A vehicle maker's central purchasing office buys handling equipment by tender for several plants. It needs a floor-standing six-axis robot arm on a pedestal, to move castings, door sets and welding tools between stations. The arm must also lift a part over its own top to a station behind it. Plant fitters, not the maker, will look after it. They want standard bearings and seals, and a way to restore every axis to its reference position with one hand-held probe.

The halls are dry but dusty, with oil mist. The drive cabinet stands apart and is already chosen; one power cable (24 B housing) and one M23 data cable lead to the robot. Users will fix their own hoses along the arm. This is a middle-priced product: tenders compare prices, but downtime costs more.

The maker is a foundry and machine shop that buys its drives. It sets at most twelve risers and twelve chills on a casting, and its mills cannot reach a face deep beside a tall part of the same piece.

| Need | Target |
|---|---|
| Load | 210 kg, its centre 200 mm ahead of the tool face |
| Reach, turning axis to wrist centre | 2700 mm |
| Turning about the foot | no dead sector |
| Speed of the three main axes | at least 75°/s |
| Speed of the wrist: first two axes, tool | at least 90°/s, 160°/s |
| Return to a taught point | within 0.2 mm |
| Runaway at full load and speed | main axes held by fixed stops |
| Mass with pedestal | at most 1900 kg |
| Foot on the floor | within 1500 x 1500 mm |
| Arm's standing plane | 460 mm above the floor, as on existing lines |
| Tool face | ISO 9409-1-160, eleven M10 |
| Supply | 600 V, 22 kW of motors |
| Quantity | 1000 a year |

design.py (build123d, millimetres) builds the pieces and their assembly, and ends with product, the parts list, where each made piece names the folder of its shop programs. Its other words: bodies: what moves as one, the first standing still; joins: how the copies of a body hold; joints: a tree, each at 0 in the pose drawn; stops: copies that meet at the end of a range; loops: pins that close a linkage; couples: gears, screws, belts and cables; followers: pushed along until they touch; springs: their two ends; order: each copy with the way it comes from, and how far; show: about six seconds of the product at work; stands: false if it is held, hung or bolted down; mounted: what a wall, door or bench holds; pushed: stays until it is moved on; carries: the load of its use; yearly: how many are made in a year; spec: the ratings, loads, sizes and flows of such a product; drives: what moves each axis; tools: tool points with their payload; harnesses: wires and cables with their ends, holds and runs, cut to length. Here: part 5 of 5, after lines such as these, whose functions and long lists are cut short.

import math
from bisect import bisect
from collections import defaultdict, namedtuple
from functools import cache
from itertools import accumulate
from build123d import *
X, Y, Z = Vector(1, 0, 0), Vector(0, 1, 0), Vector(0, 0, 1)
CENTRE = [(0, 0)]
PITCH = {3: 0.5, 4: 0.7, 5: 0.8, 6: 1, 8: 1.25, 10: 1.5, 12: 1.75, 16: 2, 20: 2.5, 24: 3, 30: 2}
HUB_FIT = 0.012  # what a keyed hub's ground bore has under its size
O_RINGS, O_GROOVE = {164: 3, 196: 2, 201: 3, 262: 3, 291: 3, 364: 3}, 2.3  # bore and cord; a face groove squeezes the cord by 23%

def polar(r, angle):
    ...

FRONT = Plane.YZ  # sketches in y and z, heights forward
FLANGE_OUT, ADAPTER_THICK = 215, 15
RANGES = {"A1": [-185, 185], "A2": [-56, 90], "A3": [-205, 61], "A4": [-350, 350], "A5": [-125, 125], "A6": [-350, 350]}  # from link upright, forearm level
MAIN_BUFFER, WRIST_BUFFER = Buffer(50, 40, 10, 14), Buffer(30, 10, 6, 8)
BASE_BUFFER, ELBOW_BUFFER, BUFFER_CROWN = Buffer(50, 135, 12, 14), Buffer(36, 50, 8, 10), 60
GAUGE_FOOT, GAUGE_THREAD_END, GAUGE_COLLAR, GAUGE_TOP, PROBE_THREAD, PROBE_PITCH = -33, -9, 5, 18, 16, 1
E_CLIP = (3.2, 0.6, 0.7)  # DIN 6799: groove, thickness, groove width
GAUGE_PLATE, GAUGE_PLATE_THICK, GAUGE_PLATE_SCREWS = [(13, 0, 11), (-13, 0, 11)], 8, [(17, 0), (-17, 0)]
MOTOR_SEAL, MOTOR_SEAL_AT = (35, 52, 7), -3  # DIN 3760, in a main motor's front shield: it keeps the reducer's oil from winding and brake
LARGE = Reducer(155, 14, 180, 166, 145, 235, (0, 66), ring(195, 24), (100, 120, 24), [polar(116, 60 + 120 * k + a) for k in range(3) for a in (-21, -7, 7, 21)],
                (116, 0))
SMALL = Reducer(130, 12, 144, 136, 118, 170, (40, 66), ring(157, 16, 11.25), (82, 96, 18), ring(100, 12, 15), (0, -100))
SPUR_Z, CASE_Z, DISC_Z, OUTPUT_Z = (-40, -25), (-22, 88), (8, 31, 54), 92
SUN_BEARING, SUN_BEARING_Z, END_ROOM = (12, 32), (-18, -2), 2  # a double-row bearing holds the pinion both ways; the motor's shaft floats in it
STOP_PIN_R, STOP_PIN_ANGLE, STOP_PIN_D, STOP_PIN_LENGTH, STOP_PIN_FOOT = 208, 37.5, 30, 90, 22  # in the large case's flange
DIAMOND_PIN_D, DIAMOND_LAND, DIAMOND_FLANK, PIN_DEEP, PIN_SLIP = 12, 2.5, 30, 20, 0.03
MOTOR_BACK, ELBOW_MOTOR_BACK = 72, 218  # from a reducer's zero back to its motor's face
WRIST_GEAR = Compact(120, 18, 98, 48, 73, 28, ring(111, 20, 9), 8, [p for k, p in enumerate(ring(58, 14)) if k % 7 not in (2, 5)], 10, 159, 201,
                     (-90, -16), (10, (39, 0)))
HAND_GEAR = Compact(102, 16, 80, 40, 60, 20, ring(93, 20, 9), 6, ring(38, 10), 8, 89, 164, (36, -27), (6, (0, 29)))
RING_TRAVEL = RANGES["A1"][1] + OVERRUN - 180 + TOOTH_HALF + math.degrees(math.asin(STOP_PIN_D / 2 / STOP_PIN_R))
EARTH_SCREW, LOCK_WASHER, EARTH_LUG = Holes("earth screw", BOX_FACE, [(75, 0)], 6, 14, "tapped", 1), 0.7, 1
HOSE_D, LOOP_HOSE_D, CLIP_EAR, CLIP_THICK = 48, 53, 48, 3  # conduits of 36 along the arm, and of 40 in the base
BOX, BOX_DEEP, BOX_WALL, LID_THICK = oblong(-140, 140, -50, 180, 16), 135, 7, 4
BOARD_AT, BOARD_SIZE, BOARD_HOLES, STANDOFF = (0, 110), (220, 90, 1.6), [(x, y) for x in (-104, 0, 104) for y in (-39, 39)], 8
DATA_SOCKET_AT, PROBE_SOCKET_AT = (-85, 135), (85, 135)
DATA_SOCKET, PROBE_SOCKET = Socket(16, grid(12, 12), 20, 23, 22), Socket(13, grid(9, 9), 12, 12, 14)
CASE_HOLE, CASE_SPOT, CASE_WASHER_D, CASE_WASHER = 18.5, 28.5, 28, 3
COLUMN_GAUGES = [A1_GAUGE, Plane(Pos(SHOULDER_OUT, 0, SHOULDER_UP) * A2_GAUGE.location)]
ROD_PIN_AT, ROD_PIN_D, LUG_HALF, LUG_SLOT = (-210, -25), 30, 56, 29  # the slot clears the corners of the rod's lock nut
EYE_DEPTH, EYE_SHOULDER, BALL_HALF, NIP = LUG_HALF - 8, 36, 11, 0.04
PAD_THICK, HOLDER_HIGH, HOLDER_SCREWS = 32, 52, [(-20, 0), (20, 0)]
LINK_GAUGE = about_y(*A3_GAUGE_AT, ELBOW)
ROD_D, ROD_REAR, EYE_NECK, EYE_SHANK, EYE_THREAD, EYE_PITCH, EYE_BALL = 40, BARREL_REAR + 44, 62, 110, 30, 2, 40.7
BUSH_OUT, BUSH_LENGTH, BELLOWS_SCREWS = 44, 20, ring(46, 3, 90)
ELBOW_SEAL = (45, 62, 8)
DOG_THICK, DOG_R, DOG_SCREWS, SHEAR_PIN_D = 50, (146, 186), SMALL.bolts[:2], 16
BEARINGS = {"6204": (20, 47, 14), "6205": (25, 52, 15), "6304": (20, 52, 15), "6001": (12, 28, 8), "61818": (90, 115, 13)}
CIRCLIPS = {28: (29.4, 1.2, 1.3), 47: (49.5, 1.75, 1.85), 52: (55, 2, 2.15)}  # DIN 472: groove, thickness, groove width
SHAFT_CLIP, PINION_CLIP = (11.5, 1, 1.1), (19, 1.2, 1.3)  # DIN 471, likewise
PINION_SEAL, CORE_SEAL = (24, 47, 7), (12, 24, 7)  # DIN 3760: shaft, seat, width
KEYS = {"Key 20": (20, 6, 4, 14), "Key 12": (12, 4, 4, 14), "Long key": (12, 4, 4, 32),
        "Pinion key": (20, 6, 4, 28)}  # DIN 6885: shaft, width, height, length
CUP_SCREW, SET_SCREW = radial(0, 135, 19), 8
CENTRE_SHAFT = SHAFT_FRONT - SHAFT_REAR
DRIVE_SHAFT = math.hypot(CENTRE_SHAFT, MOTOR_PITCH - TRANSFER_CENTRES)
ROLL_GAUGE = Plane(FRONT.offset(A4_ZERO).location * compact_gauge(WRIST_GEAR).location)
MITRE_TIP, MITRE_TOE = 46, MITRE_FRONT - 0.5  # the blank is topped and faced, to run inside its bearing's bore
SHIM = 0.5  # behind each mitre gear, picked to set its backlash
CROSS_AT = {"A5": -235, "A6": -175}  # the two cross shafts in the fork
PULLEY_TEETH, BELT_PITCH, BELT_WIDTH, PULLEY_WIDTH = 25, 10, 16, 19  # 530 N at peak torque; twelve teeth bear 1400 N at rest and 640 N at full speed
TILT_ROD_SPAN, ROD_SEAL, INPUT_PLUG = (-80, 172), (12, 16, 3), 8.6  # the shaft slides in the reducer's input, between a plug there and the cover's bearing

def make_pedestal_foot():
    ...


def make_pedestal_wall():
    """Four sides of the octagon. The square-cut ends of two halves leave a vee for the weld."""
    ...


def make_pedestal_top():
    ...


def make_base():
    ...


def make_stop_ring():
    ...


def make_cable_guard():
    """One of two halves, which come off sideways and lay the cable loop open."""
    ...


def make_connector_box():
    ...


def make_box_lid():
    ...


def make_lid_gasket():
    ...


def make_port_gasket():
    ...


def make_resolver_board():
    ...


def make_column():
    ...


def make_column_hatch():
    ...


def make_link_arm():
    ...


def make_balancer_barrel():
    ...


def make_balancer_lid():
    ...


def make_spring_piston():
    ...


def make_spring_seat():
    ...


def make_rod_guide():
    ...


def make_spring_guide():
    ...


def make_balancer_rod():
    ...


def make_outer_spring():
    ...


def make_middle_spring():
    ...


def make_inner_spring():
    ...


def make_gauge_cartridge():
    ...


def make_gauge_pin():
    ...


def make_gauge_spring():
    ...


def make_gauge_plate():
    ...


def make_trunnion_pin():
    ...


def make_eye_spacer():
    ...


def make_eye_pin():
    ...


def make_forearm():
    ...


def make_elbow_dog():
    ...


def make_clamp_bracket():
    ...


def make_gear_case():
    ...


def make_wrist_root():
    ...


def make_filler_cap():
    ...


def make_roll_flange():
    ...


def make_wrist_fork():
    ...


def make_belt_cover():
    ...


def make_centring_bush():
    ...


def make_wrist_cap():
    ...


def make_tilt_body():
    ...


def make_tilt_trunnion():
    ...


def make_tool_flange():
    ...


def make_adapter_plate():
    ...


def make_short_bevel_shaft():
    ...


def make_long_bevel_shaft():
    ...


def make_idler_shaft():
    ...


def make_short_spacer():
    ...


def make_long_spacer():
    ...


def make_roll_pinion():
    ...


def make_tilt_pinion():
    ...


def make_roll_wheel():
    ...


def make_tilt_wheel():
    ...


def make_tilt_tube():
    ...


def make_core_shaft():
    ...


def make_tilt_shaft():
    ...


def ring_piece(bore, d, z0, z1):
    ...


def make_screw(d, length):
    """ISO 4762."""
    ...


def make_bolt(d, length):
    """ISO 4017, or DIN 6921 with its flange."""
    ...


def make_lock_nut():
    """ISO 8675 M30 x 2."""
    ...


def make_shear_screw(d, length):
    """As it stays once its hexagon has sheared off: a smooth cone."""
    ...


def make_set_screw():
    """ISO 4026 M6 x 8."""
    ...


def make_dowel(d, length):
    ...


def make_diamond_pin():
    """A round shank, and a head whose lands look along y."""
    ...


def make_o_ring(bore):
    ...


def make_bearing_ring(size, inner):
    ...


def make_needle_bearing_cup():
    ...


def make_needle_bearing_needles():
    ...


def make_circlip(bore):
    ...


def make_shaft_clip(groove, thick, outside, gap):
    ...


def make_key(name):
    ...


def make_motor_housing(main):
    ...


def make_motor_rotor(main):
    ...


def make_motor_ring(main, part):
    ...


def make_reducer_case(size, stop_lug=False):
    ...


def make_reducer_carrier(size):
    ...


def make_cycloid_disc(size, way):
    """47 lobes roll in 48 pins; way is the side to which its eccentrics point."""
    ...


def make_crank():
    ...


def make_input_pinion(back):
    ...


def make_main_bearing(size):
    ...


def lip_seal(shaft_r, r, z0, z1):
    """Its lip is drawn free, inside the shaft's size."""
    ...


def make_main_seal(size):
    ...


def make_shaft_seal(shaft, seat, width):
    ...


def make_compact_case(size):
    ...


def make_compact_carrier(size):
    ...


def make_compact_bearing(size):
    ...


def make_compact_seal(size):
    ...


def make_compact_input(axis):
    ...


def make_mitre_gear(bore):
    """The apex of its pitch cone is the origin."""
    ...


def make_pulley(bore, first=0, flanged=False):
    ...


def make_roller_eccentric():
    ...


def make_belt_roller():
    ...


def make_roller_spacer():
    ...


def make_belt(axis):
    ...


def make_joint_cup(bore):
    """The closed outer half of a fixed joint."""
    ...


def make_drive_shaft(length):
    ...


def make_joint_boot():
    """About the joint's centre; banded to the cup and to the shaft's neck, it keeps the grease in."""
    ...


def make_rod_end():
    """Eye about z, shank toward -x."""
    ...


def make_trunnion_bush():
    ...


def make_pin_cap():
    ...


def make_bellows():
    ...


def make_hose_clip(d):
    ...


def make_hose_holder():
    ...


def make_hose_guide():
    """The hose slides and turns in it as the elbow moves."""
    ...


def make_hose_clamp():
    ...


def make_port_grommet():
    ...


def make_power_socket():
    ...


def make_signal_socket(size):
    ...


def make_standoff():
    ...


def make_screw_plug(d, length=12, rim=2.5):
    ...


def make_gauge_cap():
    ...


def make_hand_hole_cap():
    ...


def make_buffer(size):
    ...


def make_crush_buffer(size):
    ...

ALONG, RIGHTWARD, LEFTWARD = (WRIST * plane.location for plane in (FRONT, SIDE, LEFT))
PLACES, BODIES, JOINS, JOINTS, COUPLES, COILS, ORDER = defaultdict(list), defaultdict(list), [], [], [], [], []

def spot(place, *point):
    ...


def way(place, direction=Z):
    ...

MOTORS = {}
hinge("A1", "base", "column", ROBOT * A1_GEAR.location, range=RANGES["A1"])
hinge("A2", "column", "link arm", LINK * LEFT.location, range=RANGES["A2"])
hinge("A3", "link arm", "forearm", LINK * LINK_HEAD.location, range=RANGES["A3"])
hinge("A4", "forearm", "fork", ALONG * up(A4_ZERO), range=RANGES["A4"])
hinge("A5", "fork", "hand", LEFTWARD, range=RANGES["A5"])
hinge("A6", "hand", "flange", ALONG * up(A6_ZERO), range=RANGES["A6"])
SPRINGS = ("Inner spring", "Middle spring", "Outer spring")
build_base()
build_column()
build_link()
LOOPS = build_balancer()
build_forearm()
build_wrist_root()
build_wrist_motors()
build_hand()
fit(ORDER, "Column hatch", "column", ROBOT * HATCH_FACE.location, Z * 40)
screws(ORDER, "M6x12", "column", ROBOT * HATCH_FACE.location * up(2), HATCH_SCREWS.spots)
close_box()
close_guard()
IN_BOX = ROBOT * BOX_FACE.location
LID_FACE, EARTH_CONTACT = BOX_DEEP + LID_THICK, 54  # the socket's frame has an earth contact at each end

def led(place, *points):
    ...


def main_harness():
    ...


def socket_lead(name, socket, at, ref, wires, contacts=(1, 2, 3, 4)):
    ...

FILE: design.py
def earth_lead():
    """Each motor has its own earth core; this lead earths box, base and pedestal."""
    ends = {"socket": {"on": "Power socket-1", "by": "ferrule", "at": spot(IN_BOX, EARTH_CONTACT, 0, LID_FACE - 16), "out": way(IN_BOX, -Z)},
            "frame": {"on": "Earth screw-1", "by": "ring M6", "at": spot(IN_BOX, *EARTH_SCREW.spots[0], BOX_WALL + LOCK_WASHER),
                      "out": way(IN_BOX, Vector(*polar(1, -25))), "row": way(IN_BOX)}}
    return {"name": "Earth", "after": "Adapter plate-1", "ends": ends, "runs": [["socket", 170, *led(IN_BOX, (75, 10, 70), (112, -25, 45)), "frame"]],
            "wires": [["PE", "socket.1", "frame.1", "4 mm2 green-yellow"]]}


HARNESSES = [main_harness(), earth_lead(),
             socket_lead("Data", "Signal socket-1", DATA_SOCKET_AT, "J7",
                         [("+27V", "red", 0.6), ("GND", "black", 0.6), ("BUS_A", "yellow", 0.03), ("BUS_B", "green", 0.03)]),
             socket_lead("Probe", "Probe socket-1", PROBE_SOCKET_AT, "J8", [("PROBE_SUPPLY", "red", 0.03), ("GND", "black", 0.03), ("PROBE", "white", 0.01)],
                         contacts=(1, 3, 4))]  # M12 sensor socket to IEC 60947-5-2

# ================================================================ pieces
ORANGE, BLACK, PALE = "#e2662c paint", "black paint", "#d9d8c8 paint"
# The iron is GJS-500-7.
IRON, ALLOY, BAR, PLATE, TEMPERED, GEAR_STEEL = "ductile iron", "aluminium A356", "aluminium 6061-T6", "mild steel S235", "alloy steel 42CrMo4", "case-hardening steel 16MnCr5"
MADE = {"Pedestal foot": (PLATE, PALE), "Pedestal wall": (PLATE, PALE), "Pedestal top": (PLATE, "#5a5148 paint"), "Base": (IRON, ORANGE),
        "Cable guard": ("steel DC01", BLACK),
        "Connector box": (ALLOY, BLACK), "Box lid": (PLATE, BLACK), "Resolver board": ("FR4", "green plastic"), "Column": (IRON, ORANGE),
        "Column hatch": ("galvanised steel DX51D", "zinc steel"),
        "Link arm": (IRON, ORANGE), "Balancer barrel": (ALLOY, BLACK), "Balancer lid": (PLATE, BLACK), "Spring piston": ("steel C45", "blackened steel"),
        "Balancer rod": ("hardened shaft steel", "steel"),
        **dict.fromkeys(SPRINGS, ("spring steel", "blackened steel")), "Tilt shaft": (TEMPERED, "steel"), "Trunnion pin": (TEMPERED, "blackened steel"),
        "Eye pin": (TEMPERED, "blackened steel"),
        "Gauge cartridge": ("stainless steel 303", "steel"), "Forearm": (ALLOY, ORANGE), "Clamp bracket": (PLATE, BLACK), "Gear case": (BAR, ORANGE),
        "Wrist root": (BAR, ORANGE),
        "Filler cap": ("PA6", "black plastic"), "Roll flange": ("aluminium 7075-T6", ORANGE), "Wrist fork": (ALLOY, ORANGE), "Belt cover": (ALLOY, ORANGE),
        "Wrist cap": (BAR, BLACK), "Tilt body": (ALLOY, ORANGE),
        "Tilt trunnion": (TEMPERED, "steel"), "Tool flange": (TEMPERED, "blackened steel"), "Adapter plate": ("aluminium 7075-T6", "aluminium"),
        "Short bevel shaft": (TEMPERED, "steel"),
        "Long bevel shaft": (TEMPERED, "steel"), "Short spacer": ("free-cutting steel 11SMnPb30", "steel"),
        "Long spacer": ("free-cutting steel 11SMnPb30", "steel"), "Roll pinion": (GEAR_STEEL, "steel"),
        "Tilt pinion": (GEAR_STEEL, "steel"), "Roll wheel": (GEAR_STEEL, "steel"), "Tilt wheel": (GEAR_STEEL, "steel"), "Tilt tube": (TEMPERED, "steel"),
        "Core shaft": (TEMPERED, "steel"), "Lid gasket": ("foam", "black rubber"), "Stop ring": ("steel C45", "blackened steel"), "Elbow dog": ("steel C45", ORANGE),
        "Spring seat": ("steel C45", "blackened steel"), "Spring guide": ("acetal (POM)", "white plastic"), "Gauge pin": ("stainless steel 303", "steel"),
        "Gauge spring": ("stainless steel 304", "steel"), "Gauge plate": ("stainless steel 304", "steel"), "Idler shaft": (TEMPERED, "steel"),
        "Centring bush": ("aluminium 7075-T6", "aluminium"), "Rod guide": ("structural steel S355", "blackened steel"), "Eye spacer": (TEMPERED, "blackened steel"),
        "Port gasket": ("foam", "black rubber")}
PIECES = {name: {"folder": name.lower().replace(" ", "_"), "material": material, "finish": finish} for name, (material, finish) in MADE.items()}


def thread(d, z0, z1, spots=CENTRE, male=False, plane=Plane.XY, pitch=None):
    return [{"male": male, "d": d, "pitch": pitch or PITCH[d], "from": spot(plane.location, *at, z0), "to": spot(plane.location, *at, z1)} for at in spots]


def buy(piece, name, grams, material="steel", finish="steel", **more):
    PIECES[piece] = {"bought": name, "grams": grams, "material": material, "finish": finish, **more}


PIECES["Gauge cartridge"]["threads"] = thread(10, -2.5, GAUGE_THREAD_END, male=True) + thread(PROBE_THREAD, GAUGE_COLLAR + 2, GAUGE_TOP, male=True, pitch=PROBE_PITCH)
PIECES["Gauge plate"]["threads"] = thread(10, GAUGE_PLATE_THICK, 0)
for host, planes in (("Column", COLUMN_GAUGES), ("Link arm", [LINK_GAUGE]), ("Wrist root", [ROLL_GAUGE])):
    PIECES[host]["threads"] = [t for plane in planes for t in thread(10, 0, -12, plane=plane)]
# Socket screws are class 12.9 and bolts 10.9. All are set in locking compound, which also seals the threads that open into oil; it is no listed join
PIECES |= {name: {"bought": "ISO4762 " + name.split()[1], "finish": "blackened steel"} for name in PLACES if name.startswith("Screw")}
PIECES |= {"Base bolt": {"bought": "ISO4017 M24x70"}, "Base washer": {"bought": "ISO7089 M24"}, "Locating pin": {"bought": "ISO2338 20x50"},
           "Tool pin": {"bought": "ISO2338 10x55", "finish": "blackened steel"},
           "Cover dowel": {"bought": "ISO2338 6x16"}, "Flange dowel": {"bought": "ISO2338 6x16"}, "Carrier dowel": {"bought": "ISO2338 10x20"},
           "Earth screw": {"bought": "ISO4762 M6x20"}, "Set screw": {"bought": "ISO4026 M6x8"}, "Link earth screw": {"bought": "ISO4762 M6x12"},
           "Gauge clip": {"bought": "DIN6799 3.2"},
           "Clamp washer": {"bought": "ISO7089 M8"}, "Filler washer": {"bought": "ISO7089 M10", "finish": "blackened steel"}}
PIECES |= {f"O-ring {bore}": {"bought": f"ORING {bore}x{cord}", "material": "rubber NBR"} for bore, cord in O_RINGS.items()}
for size, grams in (("6204", 106), ("6205", 0), ("6001", 22), ("6304", 144), ("61818", 280)):  # 6205 runs open, in the gear room
    play = " C3" * (size == "61818")  # both of its rings are pressed
    for name, share in (("inner", 0.3), ("outer", 0.7)):
        if grams:
            buy(f"Bearing {size} {name} ring", "sealed ball bearing {}-2RS{}, {} x {} x {}".format(size, play, *BEARINGS[size]), round(grams * share))
        else:
            PIECES[f"Bearing {size} {name} ring"] = {"bought": "BEARING " + size}
for part, grams, material in (("cup", 2.53, "case-hardened sheet steel"), ("needles", 2.07, "bearing steel 100Cr6 needles in a steel cage")):
    buy("Needle bearing " + part, "drawn cup needle bearing HK1210, 12 x 16 x 10", grams, material)
for kind, name, kilograms in (("Column", "AC servo motor 3.8 kW, 24 N m and 15 A at standstill, 3500 rpm, 600 V, with 24 V brake, resolver and shaft seal", 23),
                              ("Arm", "AC servo motor 4.2 kW, 27 N m and 17 A at standstill, 3500 rpm, 600 V, with 24 V brake, resolver and shaft seal", 24),
                              ("Wrist", "AC servo motor 3.1 kW, 12 N m at standstill, 3000 rpm, 600 V, with 24 V brake and resolver", 12)):
    for part, share, material, finish in (("housing", 200, "aluminium", "#26282b paint"), ("stator", 380, "steel", "copper"), ("rotor", 220, "steel", "steel"),
                                          ("brake", 170, "steel", "blackened steel"),
                                          ("front bearing", 12, "steel", "steel"), ("rear bearing", 8, "steel", "steel"), ("resolver", 10, "steel", "brass")):
        buy(f"{kind} motor {part}", name, kilograms * share, material, finish)
    if kind != "Wrist":
        buy(f"{kind} motor seal", name, 12, "rubber FKM", "black rubber")
for kind, size, name, finish, (case, carrier, wheel_, ring_) in (
        ("Main", LARGE, "cycloidal reducer 470, 241 to 1, 7000 N m, with main bearings and input pinion", "#26282b paint", (33000, 32000, 6800, 2900)),
        ("Elbow", SMALL, "cycloidal reducer 340, 241 to 1, 4400 N m, with main bearings and input pinion", ORANGE, (13000, 23000, 5000, 2000))):
    buy(kind + " reducer case", name, case, finish=finish, threads=thread(16, 0, 30, size.bolts) if size is LARGE else [])
    buy(kind + " reducer carrier", name, carrier, threads=[]
        if size is LARGE else thread(16, OUTPUT_Z, OUTPUT_Z - 28, size.output) + thread(12, OUTPUT_Z, OUTPUT_Z - 15, [size.drain]))
    for part, grams in (("disc A", wheel_), ("disc B", wheel_), ("bearing", ring_), ("crank", 2400), ("pinion bearing", 58), ("pinion", 250 if size is LARGE else 2000)):
        buy(f"{kind} reducer {part}", name, grams)
    buy(kind + " reducer seal", name, 200, "rubber FKM", "black rubber")
PIECES["Shoulder reducer case"] = PIECES["Main reducer case"]
for kind, size, name, inputs, (case, carrier, ring_) in (("Wrist", WRIST_GEAR, "hollow cycloidal reducer 240, 159 to 1, 1400 N m, with crossed roller bearing",
                                                          ("Roll", "Tilt"), (7500, 7000, 900)),
                                                         ("Hand", HAND_GEAR, "cycloidal reducer 204, 89 to 1, 800 N m, with crossed roller bearing", ("Hand",),
                                                          (4400, 3900, 700))):
    buy(kind + " reducer case", name, case, finish=ORANGE)
    buy(kind + " reducer carrier", name, carrier, threads=thread(size.output_screw, size.face, size.face - 22, size.output))
    buy(kind + " reducer bearing", name, ring_)
    buy(kind + " reducer seal", name, 80, "rubber FKM", "black rubber")
    for part in inputs:
        buy(part + " reducer input", name, 450, threads=thread(16, INPUT_PLUG, INPUT_PLUG - 12.5, pitch=1.5) if part == "Tilt" else [])
for bore in (20, 12):
    buy(f"Mitre gear {bore}", f"mitre gear module 2, 22 teeth, case-hardened and ground, tips turned to {MITRE_TIP}, toe faced, bore {bore} with keyway", 120)
    buy(f"Pulley {bore}", f"timing pulley AT10, 25 teeth, 16 mm belt, no flanges, bore {bore} with keyway", 600)
    buy(f"Shim {bore}", f"shim ring DIN 988 {bore} x {bore + 6} x {SHIM}", bore / 20)
for name, (_, *size) in KEYS.items():
    buy(name, "parallel key DIN 6885 {} x {} x {}".format(*size), round(math.prod(size) * 0.0075))
buy("Flanged pulley", "timing pulley AT10, 25 teeth, 16 mm belt, two flanges, bore 20 with keyway", 620)
for piece, grams in (("Roller eccentric", 75), ("Belt roller", 190)):
    buy(piece, "tension roller 52 x 18 with ball bearings, on an 8 mm eccentric for M6 with an 8 mm hexagon socket", grams)
buy("Pulley washer", "spacer washer 12 x 17 x 2", 2)
buy("Carrier washer", "hardened washer 10.5 x 20 x 2, 300 HV", 4, finish="blackened steel")
buy("Case washer", "hardened washer 17 x 28 x 3, 300 HV", 9, finish="blackened steel")
buy("Fork bolt", "hex flange bolt M6 x 25, class 10.9, DIN 6921", 9, finish="blackened steel", threads=thread(6, 0, -25, male=True))
buy("Lid screw", "shear-head screw M12 x 35 with conical head", 44, finish="blackened steel", threads=thread(12, 0, -35, male=True))
buy("Input plug", "screw plug DIN 908 M16 x 1.5", 22, threads=thread(16, 0, -12, male=True, pitch=1.5))
buy("Rod seal", "lip seal 12 x 16 x 3", 1, "rubber NBR", "black rubber")
buy("Shaft circlip", "shaft circlip DIN 471 12 x 1", 1, "spring steel", "blackened steel", flexible=True)
buy("Pinion circlip", "shaft circlip DIN 471 20 x 1.2", 1.3, "spring steel", "blackened steel", flexible=True)
for piece, size, grams in (("Pinion seal", PINION_SEAL, 16), ("Core seal", CORE_SEAL, 4)):
    buy(piece, "lip seal DIN 3760 AS {} x {} x {}".format(*size), grams, "rubber FKM", "black rubber")
buy("Roller spacer", "spacer sleeve 6.6 x 16 x 21", 28)
for length, axis in (("Long", "A5"), ("Short", "A6")):
    buy(length + " belt", f"timing belt AT10, 16 wide, steel cords, endless, {PULLEY_TEETH * BELT_PITCH - 2 * CROSS_AT[axis]} long", 65, "TPU", "black rubber",
        flexible=True)
for bore in CIRCLIPS:
    buy(f"Circlip {bore}", f"internal circlip DIN 472 {bore} x {CIRCLIPS[bore][1]}", round(0.09 * bore * CIRCLIPS[bore][1]), "spring steel", "blackened steel", flexible=True)
JOINTED_SHAFT = "drive shaft with two fixed constant-velocity joints, booted and greased for life, 60 N m, 4000 rpm at 12 degrees"
for piece, grams, bore in (("Drive shaft", 1500, 0), ("Centre drive shaft", 1480, 0), ("Joint cup", 400, 20), ("Small joint cup", 440, 12)):
    buy(piece, JOINTED_SHAFT, grams, threads=thread(6, 18, bore / 2, plane=CUP_SCREW) if bore else [])
buy("Joint boot", JOINTED_SHAFT, 20, "rubber CR", "black rubber")
buy("Rod end", "sealed rod end 30 with M30 x 2 shank, hard chrome on PTFE fabric, 220 kN dynamic", 830,
    threads=thread(EYE_THREAD, -45, -EYE_SHANK, male=True, plane=FRONT, pitch=EYE_PITCH))
buy("Rod end ball", PIECES["Rod end"]["bought"], 100)
buy("Lock nut", "thin hexagon nut ISO 8675 M30 x 2", 110, threads=thread(EYE_THREAD, 0, 15, pitch=EYE_PITCH))
buy("Rod bush", "wrapped bush 40 x 44 x 20, PTFE lined", 40, "bronze", "bronze")
buy("Trunnion bush", "wrapped flanged bush 45 x 50 x 22.5, flange 58 x 2.5, PTFE lined", 78, "bronze", "bronze")
buy("Pin cap", "push-in cap 78 for a 50 mm hole", 12, "LDPE", "black plastic")
buy("Bellows", "rod bellows 40 x 80 with steel-backed flange, 60 to 330 long", 90, "rubber NBR", "black rubber")
buy("Shaft seal", "gear oil lip seal with dust lip, 45 x 62 x 8", 20, "rubber NBR", "black rubber")
buy("Hose clip", "hinged conduit clip with latch for 36 mm corrugated conduit, M8", 110, finish="zinc steel")
buy("Loop clip", "hinged conduit clip with latch for 40 mm corrugated conduit, M8", 120, finish="zinc steel")
buy("Hose holder", "conduit clamp for 36 mm corrugated conduit, with two M6 inserts", 80, "PA6", "black plastic", threads=thread(6, 0, 18, HOLDER_SCREWS))
buy("Hose guide", "sliding guide for 36 mm corrugated conduit, with two M6 inserts", 85, "PA6", "black plastic", threads=thread(6, 0, 18, HOLDER_SCREWS))
buy("Hose clamp", "split block clamp for 36 mm corrugated conduit", 170, "PA6", "#e2662c plastic")
buy("Power socket", "heavy-duty bulkhead socket 24 B, six motor modules, 40 A, 690 V", 420, "aluminium", "grey paint")
buy("Signal socket", "M23 flange socket, 12 poles", 55, "brass", "nickel")
buy("Probe socket", "M12 flange socket, 4 poles, A-coded", 22, "brass", "nickel")
buy("Box drain", "membrane drain and breather plug M12, IP66", 3, "PA6", "black plastic", threads=thread(12, 0, -8, male=True))
buy("Earth lock washer", "serrated lock washer DIN 6798 A 6.4", 0.3, "spring steel", "zinc steel")
buy("Standoff", "hexagon standoff M3 x 8, male and female", 2, "brass", "brass", threads=thread(3, 0, -6, male=True) + thread(3, STANDOFF, 2))
buy("Oil plug", "magnetic screw plug M12 with seal", 14, finish="zinc steel", threads=thread(12, 0, -12, male=True))
buy("Blanking plug", "threaded blanking plug M16", 3, "PA6", "grey plastic", threads=thread(16, 0, -12, male=True))
buy("Cover plug", "flanged screw plug M16 x 8 with seal", 26, finish=ORANGE, threads=thread(16, 0, -8, male=True))
buy("Hand hole cap", "domed snap-in plug for a 70 mm hole", 50, "LDPE", "black plastic")
buy("Port grommet", "slit cable entry grommet 90 x 60 for 40 mm corrugated conduit", 45, "rubber EPDM", "black rubber")
buy("Wrist buffer", "stop buffer {} x {} with M{} stud".format(*WRIST_BUFFER), 20, "rubber NR", "black rubber",
    threads=thread(WRIST_BUFFER.stud, 0, -WRIST_BUFFER.length, male=True))
buy("Stop pin", "hardened dowel pin ISO 8734 30 m6 x 90", 495)
buy("Shear pin", "hardened dowel pin ISO 8734 16 m6 x 40", 63)
buy("Diamond pin", "hardened diamond locating pin 12 x 40, shank m6", 31)
for piece, size, rating, grams in (("Base buffer", BASE_BUFFER, "5200 J in 93 mm, 80 kN", 530), ("Stop buffer", MAIN_BUFFER, "3500 J in 25 mm, 170 kN", 280),
                                   ("Elbow buffer", ELBOW_BUFFER, "1500 J in 31 mm, 66 kN", 150)):
    buy(piece, "crush tube buffer {} x {} with rubber tip and M{} stud, ".format(*size) + rating, grams, finish="blackened steel",
        threads=thread(size.stud, 0, -size.length, male=True))
buy("Gauge cap", "sealing cap M16 x 1", 18, "brass", "nickel", threads=thread(PROBE_THREAD, GAUGE_COLLAR, GAUGE_TOP + 1, pitch=PROBE_PITCH))

# Motor torque at standstill (peak: 2.3 to 2.8 times that) x ratio x 0.8, and no more than the reducer bears: rated, peak, degrees a second
DRIVES = {"A1": (4620, 10800, 86), "A2": (5200, 12150, 84), "A3": (4400, 11000, 84), "A4": (1400, 3500, 100), "A5": (1400, 2700, 110), "A6": (800, 1500, 184)}
# Motor 5 also turns with axis 4, and motor 6 with axes 4 and 5; each couple follows one joint only
TURNS_WITH = {"A5": {"with": "A4"}, "A6": {"with": "A4"}}
PAYLOAD = 210


def copies(name, piece):
    return [place * piece for place in PLACES[name]]


if __name__ == "__main__":
    assembly = Compound(children=[
        *copies("Pedestal foot", make_pedestal_foot()),  # Pedestal foot
        *copies("Pedestal wall", make_pedestal_wall()),  # Pedestal wall
        *copies("Pedestal top", make_pedestal_top()),  # Pedestal top
        *copies("Locating pin", make_dowel(20, 50)),  # Locating pin
        *copies("Base", make_base()),  # Base
        *copies("Oil plug", make_screw_plug(12)),  # Oil plug
        *copies("Base washer", ring_piece(25, 44, 0, 4)),  # Base washer
        *copies("Base bolt", make_bolt(24, 70)),  # Base bolt
        *copies("Port grommet", make_port_grommet()),  # Port grommet
        *copies("Connector box", make_connector_box()),  # Connector box
        *copies("Earth lock washer", ring_piece(6.4, 11, 0, LOCK_WASHER)),  # Earth lock washer
        *copies("Earth screw", make_screw(6, 20)),  # Earth screw
        *copies("Standoff", make_standoff()),  # Standoff
        *copies("Resolver board", make_resolver_board()),  # Resolver board
        *copies("Hose clip", make_hose_clip(HOSE_D)),  # Hose clip
        *copies("Loop clip", make_hose_clip(LOOP_HOSE_D)),  # Loop clip
        *copies("O-ring 201", make_o_ring(201)),  # O-ring 201
        *copies("O-ring 262", make_o_ring(262)),  # O-ring 262
        *copies("Main reducer case", make_reducer_case(LARGE, stop_lug=True)),  # Main reducer case
        *copies("Shoulder reducer case", make_reducer_case(LARGE)),  # Shoulder reducer case
        *copies("Shear pin", make_dowel(SHEAR_PIN_D + HUB_FIT, 2 * PIN_DEEP)),  # Shear pin
        *copies("Diamond pin", make_diamond_pin()),  # Diamond pin
        *copies("Case washer", ring_piece(17, CASE_WASHER_D, 0, CASE_WASHER)),  # Case washer
        *copies("Main reducer carrier", make_reducer_carrier(LARGE)),  # Main reducer carrier
        *copies("Main reducer pinion", make_input_pinion(MOTOR_BACK)),  # Main reducer pinion
        *copies("Main reducer pinion bearing", ring_piece(*SUN_BEARING, *SUN_BEARING_Z)),  # Main reducer pinion bearing
        *copies("Main reducer seal", make_main_seal(LARGE)),  # Main reducer seal
        *copies("Main reducer bearing", make_main_bearing(LARGE)),  # Main reducer bearing
        *copies("Main reducer crank", make_crank()),  # Main reducer crank
        *copies("Main reducer disc A", make_cycloid_disc(LARGE, 1)),  # Main reducer disc A
        *copies("Main reducer disc B", make_cycloid_disc(LARGE, -1)),  # Main reducer disc B
        *copies("O-ring 364", make_o_ring(364)),  # O-ring 364
        *copies("Cable guard", make_cable_guard()),  # Cable guard
        *copies("Column", make_column()),  # Column
        *copies("Blanking plug", make_screw_plug(16)),  # Blanking plug
        *copies("Gauge cartridge", make_gauge_cartridge()),  # Gauge cartridge
        *copies("Gauge pin", make_gauge_pin()),  # Gauge pin
        *copies("Gauge spring", make_gauge_spring()),  # Gauge spring
        *copies("Gauge plate", make_gauge_plate()),  # Gauge plate
        *copies("Gauge clip", make_shaft_clip(*E_CLIP[:2], 7.3, 2.7)),  # Gauge clip
        *copies("Gauge cap", make_gauge_cap()),  # Gauge cap
        *copies("Stop ring", make_stop_ring()),  # Stop ring
        *copies("Stop pin", make_dowel(STOP_PIN_D + HUB_FIT, STOP_PIN_LENGTH)),  # Stop pin
        *copies("Stop buffer", make_crush_buffer(MAIN_BUFFER)),  # Stop buffer
        *copies("Elbow buffer", make_crush_buffer(ELBOW_BUFFER)),  # Elbow buffer
        *copies("Base buffer", make_crush_buffer(BASE_BUFFER)),  # Base buffer
        *copies("Wrist buffer", make_buffer(WRIST_BUFFER)),  # Wrist buffer
        *copies("Elbow dog", make_elbow_dog()),  # Elbow dog
        *copies("Link earth screw", make_screw(6, 12)),  # Link earth screw
        *copies("Column motor housing", make_motor_housing(main=True)),  # Column motor housing
        *copies("Column motor stator", make_motor_ring(True, "stator")),  # Column motor stator
        *copies("Column motor front bearing", make_motor_ring(True, "front bearing")),  # Column motor front bearing
        *copies("Column motor rear bearing", make_motor_ring(True, "rear bearing")),  # Column motor rear bearing
        *copies("Column motor brake", make_motor_ring(True, "brake")),  # Column motor brake
        *copies("Column motor resolver", make_motor_ring(True, "resolver")),  # Column motor resolver
        *copies("Column motor seal", make_shaft_seal(*MOTOR_SEAL)),  # Column motor seal
        *copies("Column motor rotor", make_motor_rotor(main=True)),  # Column motor rotor
        *copies("O-ring 164", make_o_ring(164)),  # O-ring 164
        *copies("Link arm", make_link_arm()),  # Link arm
        *copies("Hose holder", make_hose_holder()),  # Hose holder
        *copies("Hose guide", make_hose_guide()),  # Hose guide
        *copies("Arm motor housing", make_motor_housing(main=True)),  # Arm motor housing
        *copies("Arm motor stator", make_motor_ring(True, "stator")),  # Arm motor stator
        *copies("Arm motor front bearing", make_motor_ring(True, "front bearing")),  # Arm motor front bearing
        *copies("Arm motor rear bearing", make_motor_ring(True, "rear bearing")),  # Arm motor rear bearing
        *copies("Arm motor brake", make_motor_ring(True, "brake")),  # Arm motor brake
        *copies("Arm motor resolver", make_motor_ring(True, "resolver")),  # Arm motor resolver
        *copies("Arm motor seal", make_shaft_seal(*MOTOR_SEAL)),  # Arm motor seal
        *copies("Arm motor rotor", make_motor_rotor(main=True)),  # Arm motor rotor
        *copies("Balancer barrel", make_balancer_barrel()),  # Balancer barrel
        *copies("Trunnion bush", make_trunnion_bush()),  # Trunnion bush
        *copies("Rod guide", make_rod_guide()),  # Rod guide
        *copies("Rod bush", ring_piece(ROD_D + 0.05, BUSH_OUT, 0, BUSH_LENGTH)),  # Rod bush
        *copies("Inner spring", make_inner_spring()),  # Inner spring
        *copies("Middle spring", make_middle_spring()),  # Middle spring
        *copies("Outer spring", make_outer_spring()),  # Outer spring
        *copies("Balancer rod", make_balancer_rod()),  # Balancer rod
        *copies("Spring piston", make_spring_piston()),  # Spring piston
        *copies("Spring seat", make_spring_seat()),  # Spring seat
        *copies("Spring guide", make_spring_guide()),  # Spring guide
        *copies("Balancer lid", make_balancer_lid()),  # Balancer lid
        *copies("Lid screw", make_shear_screw(12, 35)),  # Lid screw
        *copies("Bellows", make_bellows()),  # Bellows
        *copies("Rod end", make_rod_end()),  # Rod end
        *copies("Rod end ball", ring_piece(ROD_PIN_D, EYE_BALL, -BALL_HALF, BALL_HALF)),  # Rod end ball
        *copies("Lock nut", make_lock_nut()),  # Lock nut
        *copies("Trunnion pin", make_trunnion_pin()),  # Trunnion pin
        *copies("Eye pin", make_eye_pin()),  # Eye pin
        *copies("Eye spacer", make_eye_spacer()),  # Eye spacer
        *copies("Pin cap", make_pin_cap()),  # Pin cap
        *copies("Forearm", make_forearm()),  # Forearm
        *copies("Shaft seal", make_shaft_seal(*ELBOW_SEAL)),  # Shaft seal
        *copies("Pinion seal", make_shaft_seal(*PINION_SEAL)),  # Pinion seal
        *copies("Core seal", make_shaft_seal(*CORE_SEAL)),  # Core seal
        *copies("O-ring 291", make_o_ring(291)),  # O-ring 291
        *copies("Elbow reducer case", make_reducer_case(SMALL)),  # Elbow reducer case
        *copies("Elbow reducer carrier", make_reducer_carrier(SMALL)),  # Elbow reducer carrier
        *copies("Elbow reducer pinion", make_input_pinion(ELBOW_MOTOR_BACK)),  # Elbow reducer pinion
        *copies("Elbow reducer pinion bearing", ring_piece(*SUN_BEARING, *SUN_BEARING_Z)),  # Elbow reducer pinion bearing
        *copies("Elbow reducer seal", make_main_seal(SMALL)),  # Elbow reducer seal
        *copies("Elbow reducer bearing", make_main_bearing(SMALL)),  # Elbow reducer bearing
        *copies("Elbow reducer crank", make_crank()),  # Elbow reducer crank
        *copies("Elbow reducer disc A", make_cycloid_disc(SMALL, 1)),  # Elbow reducer disc A
        *copies("Elbow reducer disc B", make_cycloid_disc(SMALL, -1)),  # Elbow reducer disc B
        *copies("Hand hole cap", make_hand_hole_cap()),  # Hand hole cap
        *copies("Clamp bracket", make_clamp_bracket()),  # Clamp bracket
        *copies("Hose clamp", make_hose_clamp()),  # Hose clamp
        *copies("Clamp washer", ring_piece(8.4, 16, 0, 1.6)),  # Clamp washer
        *copies("Wrist motor housing", make_motor_housing(main=False)),  # Wrist motor housing
        *copies("Wrist motor stator", make_motor_ring(False, "stator")),  # Wrist motor stator
        *copies("Wrist motor front bearing", make_motor_ring(False, "front bearing")),  # Wrist motor front bearing
        *copies("Wrist motor rear bearing", make_motor_ring(False, "rear bearing")),  # Wrist motor rear bearing
        *copies("Wrist motor brake", make_motor_ring(False, "brake")),  # Wrist motor brake
        *copies("Wrist motor resolver", make_motor_ring(False, "resolver")),  # Wrist motor resolver
        *copies("Wrist motor rotor", make_motor_rotor(main=False)),  # Wrist motor rotor
        *copies("Joint cup", make_joint_cup(20)),  # Joint cup
        *copies("Set screw", make_set_screw()),  # Set screw
        *copies("Drive shaft", make_drive_shaft(DRIVE_SHAFT)),  # Drive shaft
        *copies("Centre drive shaft", make_drive_shaft(CENTRE_SHAFT)),  # Centre drive shaft
        *copies("Joint boot", make_joint_boot()),  # Joint boot
        *copies("Wrist reducer case", make_compact_case(WRIST_GEAR)),  # Wrist reducer case
        *copies("Wrist reducer bearing", make_compact_bearing(WRIST_GEAR)),  # Wrist reducer bearing
        *copies("Wrist reducer seal", make_compact_seal(WRIST_GEAR)),  # Wrist reducer seal
        *copies("Wrist reducer carrier", make_compact_carrier(WRIST_GEAR)),  # Wrist reducer carrier
        *copies("Roll reducer input", make_compact_input("A4")),  # Roll reducer input
        *copies("Roll wheel", make_roll_wheel()),  # Roll wheel
        *copies("Wrist root", make_wrist_root()),  # Wrist root
        *copies("Roll flange", make_roll_flange()),  # Roll flange
        *copies("Bearing 6204 inner ring", make_bearing_ring("6204", inner=True)),  # Bearing 6204 inner ring
        *copies("Bearing 6204 outer ring", make_bearing_ring("6204", inner=False)),  # Bearing 6204 outer ring
        *copies("Tilt tube", make_tilt_tube()),  # Tilt tube
        *copies("Needle bearing cup", make_needle_bearing_cup()),  # Needle bearing cup
        *copies("Needle bearing needles", make_needle_bearing_needles()),  # Needle bearing needles
        *copies("Key 20", make_key("Key 20")),  # Key 20
        *copies("Mitre gear 20", make_mitre_gear(20)),  # Mitre gear 20
        *copies("Tilt wheel", make_tilt_wheel()),  # Tilt wheel
        *copies("Gear case", make_gear_case()),  # Gear case
        *copies("O-ring 196", make_o_ring(196)),  # O-ring 196
        *copies("Bearing 6001 inner ring", make_bearing_ring("6001", inner=True)),  # Bearing 6001 inner ring
        *copies("Bearing 6001 outer ring", make_bearing_ring("6001", inner=False)),  # Bearing 6001 outer ring
        *copies("Circlip 47", make_circlip(47)),  # Circlip 47
        *copies("Roll pinion", make_roll_pinion()),  # Roll pinion

        *copies("Tilt pinion", make_tilt_pinion()),  # Tilt pinion
        *copies("Core shaft", make_core_shaft()),  # Core shaft
        *copies("Key 12", make_key("Key 12")),  # Key 12
        *copies("Long key", make_key("Long key")),  # Long key
        *copies("Pinion key", make_key("Pinion key")),  # Pinion key
        *copies("Shaft circlip", make_shaft_clip(*SHAFT_CLIP[:2], 16, 3)),  # Shaft circlip
        *copies("Pinion circlip", make_shaft_clip(*PINION_CLIP[:2], 23.5, 4)),  # Pinion circlip
        *copies("Circlip 28", make_circlip(28)),  # Circlip 28
        *copies("Shim 20", ring_piece(20.1, 26, 0, SHIM)),  # Shim 20
        *copies("Shim 12", ring_piece(12.1, 18, 0, SHIM)),  # Shim 12
        *copies("Bearing 6205 inner ring", make_bearing_ring("6205", inner=True)),  # Bearing 6205 inner ring
        *copies("Bearing 6205 outer ring", make_bearing_ring("6205", inner=False)),  # Bearing 6205 outer ring
        *copies("Carrier dowel", make_dowel(10, 20)),  # Carrier dowel
        *copies("Flange dowel", make_dowel(6, 16)),  # Flange dowel
        *copies("Mitre gear 12", make_mitre_gear(12)),  # Mitre gear 12
        *copies("Small joint cup", make_joint_cup(12)),  # Small joint cup
        *copies("Filler cap", make_filler_cap()),  # Filler cap
        *copies("Filler washer", ring_piece(10.5, 20, 0, 2)),  # Filler washer
        *copies("Wrist fork", make_wrist_fork()),  # Wrist fork
        *copies("Fork bolt", make_bolt(6, 25)),  # Fork bolt
        *copies("Tilt body", make_tilt_body()),  # Tilt body
        *copies("Short bevel shaft", make_short_bevel_shaft()),  # Short bevel shaft
        *copies("Bearing 6304 inner ring", make_bearing_ring("6304", inner=True)),  # Bearing 6304 inner ring
        *copies("Bearing 6304 outer ring", make_bearing_ring("6304", inner=False)),  # Bearing 6304 outer ring
        *copies("Short spacer", make_short_spacer()),  # Short spacer
        *copies("Circlip 52", make_circlip(52)),  # Circlip 52
        *copies("Hand reducer case", make_compact_case(HAND_GEAR)),  # Hand reducer case
        *copies("Hand reducer bearing", make_compact_bearing(HAND_GEAR)),  # Hand reducer bearing
        *copies("Hand reducer seal", make_compact_seal(HAND_GEAR)),  # Hand reducer seal
        *copies("Hand reducer carrier", make_compact_carrier(HAND_GEAR)),  # Hand reducer carrier
        *copies("Hand reducer input", make_compact_input("A6")),  # Hand reducer input
        *copies("Tilt reducer input", make_compact_input("A5")),  # Tilt reducer input
        *copies("Bearing 61818 inner ring", make_bearing_ring("61818", inner=True)),  # Bearing 61818 inner ring
        *copies("Bearing 61818 outer ring", make_bearing_ring("61818", inner=False)),  # Bearing 61818 outer ring
        *copies("Tilt trunnion", make_tilt_trunnion()),  # Tilt trunnion
        *copies("Tilt shaft", make_tilt_shaft()),  # Tilt shaft
        *copies("Idler shaft", make_idler_shaft()),  # Idler shaft
        *copies("Rod seal", lip_seal(ROD_SEAL[0] / 2, ROD_SEAL[1] / 2 + 0.05, 0, ROD_SEAL[2])),  # Rod seal
        *copies("Input plug", make_screw_plug(16)),  # Input plug
        *copies("Centring bush", make_centring_bush()),  # Centring bush
        *copies("Carrier washer", ring_piece(10.5, 20, 0, 2)),  # Carrier washer
        *copies("Pulley washer", ring_piece(12.1, 17, 0, 2)),  # Pulley washer
        *copies("Pulley 20", make_pulley(20)),  # Pulley 20
        *copies("Flanged pulley", make_pulley(20, 180, flanged=True)),  # Flanged pulley
        *copies("Short belt", make_belt("A6")),  # Short belt
        *copies("Roller eccentric", make_roller_eccentric()),  # Roller eccentric
        *copies("Belt roller", make_belt_roller()),  # Belt roller
        *copies("Long bevel shaft", make_long_bevel_shaft()),  # Long bevel shaft
        *copies("Long spacer", make_long_spacer()),  # Long spacer
        *copies("Pulley 12", make_pulley(12, 90)),  # Pulley 12
        *copies("Long belt", make_belt("A5")),  # Long belt
        *copies("Roller spacer", make_roller_spacer()),  # Roller spacer
        *copies("Cover dowel", make_dowel(6, 16)),  # Cover dowel
        *copies("Belt cover", make_belt_cover()),  # Belt cover
        *copies("Cover plug", make_screw_plug(16, 8, rim=7)),  # Cover plug
        *copies("Wrist cap", make_wrist_cap()),  # Wrist cap
        *copies("Tool flange", make_tool_flange()),  # Tool flange
        *copies("Tool pin", make_dowel(10, 55)),  # Tool pin
        *copies("Adapter plate", make_adapter_plate()),  # Adapter plate
        *copies("Column hatch", make_column_hatch()),  # Column hatch
        *copies("Lid gasket", make_lid_gasket()),  # Lid gasket
        *copies("Box lid", make_box_lid()),  # Box lid
        *copies("Power socket", make_power_socket()),  # Power socket
        *copies("Signal socket", make_signal_socket(DATA_SOCKET)),  # Signal socket
        *copies("Probe socket", make_signal_socket(PROBE_SOCKET)),  # Probe socket
        *copies("Port gasket", make_port_gasket()),  # Port gasket
        *copies("Box drain", make_screw_plug(12, 8)),  # Box drain
        *copies("Screw M3x6", make_screw(3, 6)),  # Screw M3x6
        *copies("Screw M3x8", make_screw(3, 8)),  # Screw M3x8
        *copies("Screw M4x10", make_screw(4, 10)),  # Screw M4x10
        *copies("Screw M5x12", make_screw(5, 12)),  # Screw M5x12
        *copies("Screw M5x16", make_screw(5, 16)),  # Screw M5x16
        *copies("Screw M5x25", make_screw(5, 25)),  # Screw M5x25
        *copies("Screw M6x12", make_screw(6, 12)),  # Screw M6x12
        *copies("Screw M6x16", make_screw(6, 16)),  # Screw M6x16
        *copies("Screw M6x20", make_screw(6, 20)),  # Screw M6x20
        *copies("Screw M6x25", make_screw(6, 25)),  # Screw M6x25
        *copies("Screw M6x30", make_screw(6, 30)),  # Screw M6x30
        *copies("Screw M6x40", make_screw(6, 40)),  # Screw M6x40
        *copies("Screw M6x50", make_screw(6, 50)),  # Screw M6x50
        *copies("Screw M8x16", make_screw(8, 16)),  # Screw M8x16
        *copies("Screw M8x20", make_screw(8, 20)),  # Screw M8x20
        *copies("Screw M8x25", make_screw(8, 25)),  # Screw M8x25
        *copies("Screw M8x35", make_screw(8, 35)),  # Screw M8x35
        *copies("Screw M8x90", make_screw(8, 90)),  # Screw M8x90
        *copies("Screw M8x110", make_screw(8, 110)),  # Screw M8x110
        *copies("Screw M8x170", make_screw(8, 170)),  # Screw M8x170
        *copies("Screw M10x20", make_screw(10, 20)),  # Screw M10x20
        *copies("Screw M10x35", make_screw(10, 35)),  # Screw M10x35
        *copies("Screw M10x40", make_screw(10, 40)),  # Screw M10x40
        *copies("Screw M10x60", make_screw(10, 60)),  # Screw M10x60
        *copies("Screw M12x35", make_screw(12, 35)),  # Screw M12x35
        *copies("Screw M12x50", make_screw(12, 50)),  # Screw M12x50
        *copies("Screw M12x100", make_screw(12, 100)),  # Screw M12x100
        *copies("Screw M16x60", make_screw(16, 60)),  # Screw M16x60
        *copies("Screw M16x70", make_screw(16, 70)),  # Screw M16x70
        *copies("Screw M16x120", make_screw(16, 120)),  # Screw M16x120
        *copies("Screw M20x60", make_screw(20, 60)),  # Screw M20x60
    ])

product = {
    "name": "Six-axis heavy payload robot on a pedestal",
    "yearly": 1000,
    "pieces": PIECES,
    "bodies": dict(BODIES),
    "joins": JOINS,
    "joints": JOINTS,
    "loops": LOOPS,
    "couples": COUPLES,
    "springs": COILS,
    "followers": [{"joint": "stop ring", "between": ["Stop ring-1", "Stop pin-1"], "pushed": True}],
    "stops": [{"joint": "stop ring", "at": side * RING_TRAVEL, "between": ["Stop ring-1", f"Base buffer-{k}"]} for k, side in ((1, 1), (2, -1))],
    "drives": [{"joint": axis, "by": MOTORS[axis][:2], "rated": rated, "peak": peak, "speed": speed, "brake": True, **TURNS_WITH.get(axis, {})} for axis,
               (rated, peak, speed) in DRIVES.items()],
    "tools": [{"on": "Adapter plate-1", "at": spot(ALONG, 0, 0, FLANGE_OUT + ADAPTER_THICK), "payload_kg": PAYLOAD}],
    "harnesses": HARNESSES,
    "order": ORDER,
    "show": [{"move": {"A1": -60, "A2": 40, "A3": 5, "A5": 45}, "seconds": 1.5},
             {"move": {"A1": -20, "A2": -25, "A3": -20, "A4": 120, "A5": -80, "A6": 180}, "seconds": 2},
             {"move": {"A1": 70, "A2": 50, "A3": -35, "A4": 0, "A5": 75, "A6": -90}, "seconds": 2.5},
             {"move": {axis: 0 for axis in RANGES}, "seconds": 1.5}],
    "stands": False,
    "mounted": ["Pedestal foot-1"],
    "carries": [{"on": ["Adapter plate-1"], "newtons": round(PAYLOAD * 9.81)}],
    "spec": {"grams": 1_267_000 + 410_000,  # the robot, and an estimate for the pedestal
             "volts": 600, "watts": 22000, "mates": [["Tool flange-1", "PCD 160"]]},
}
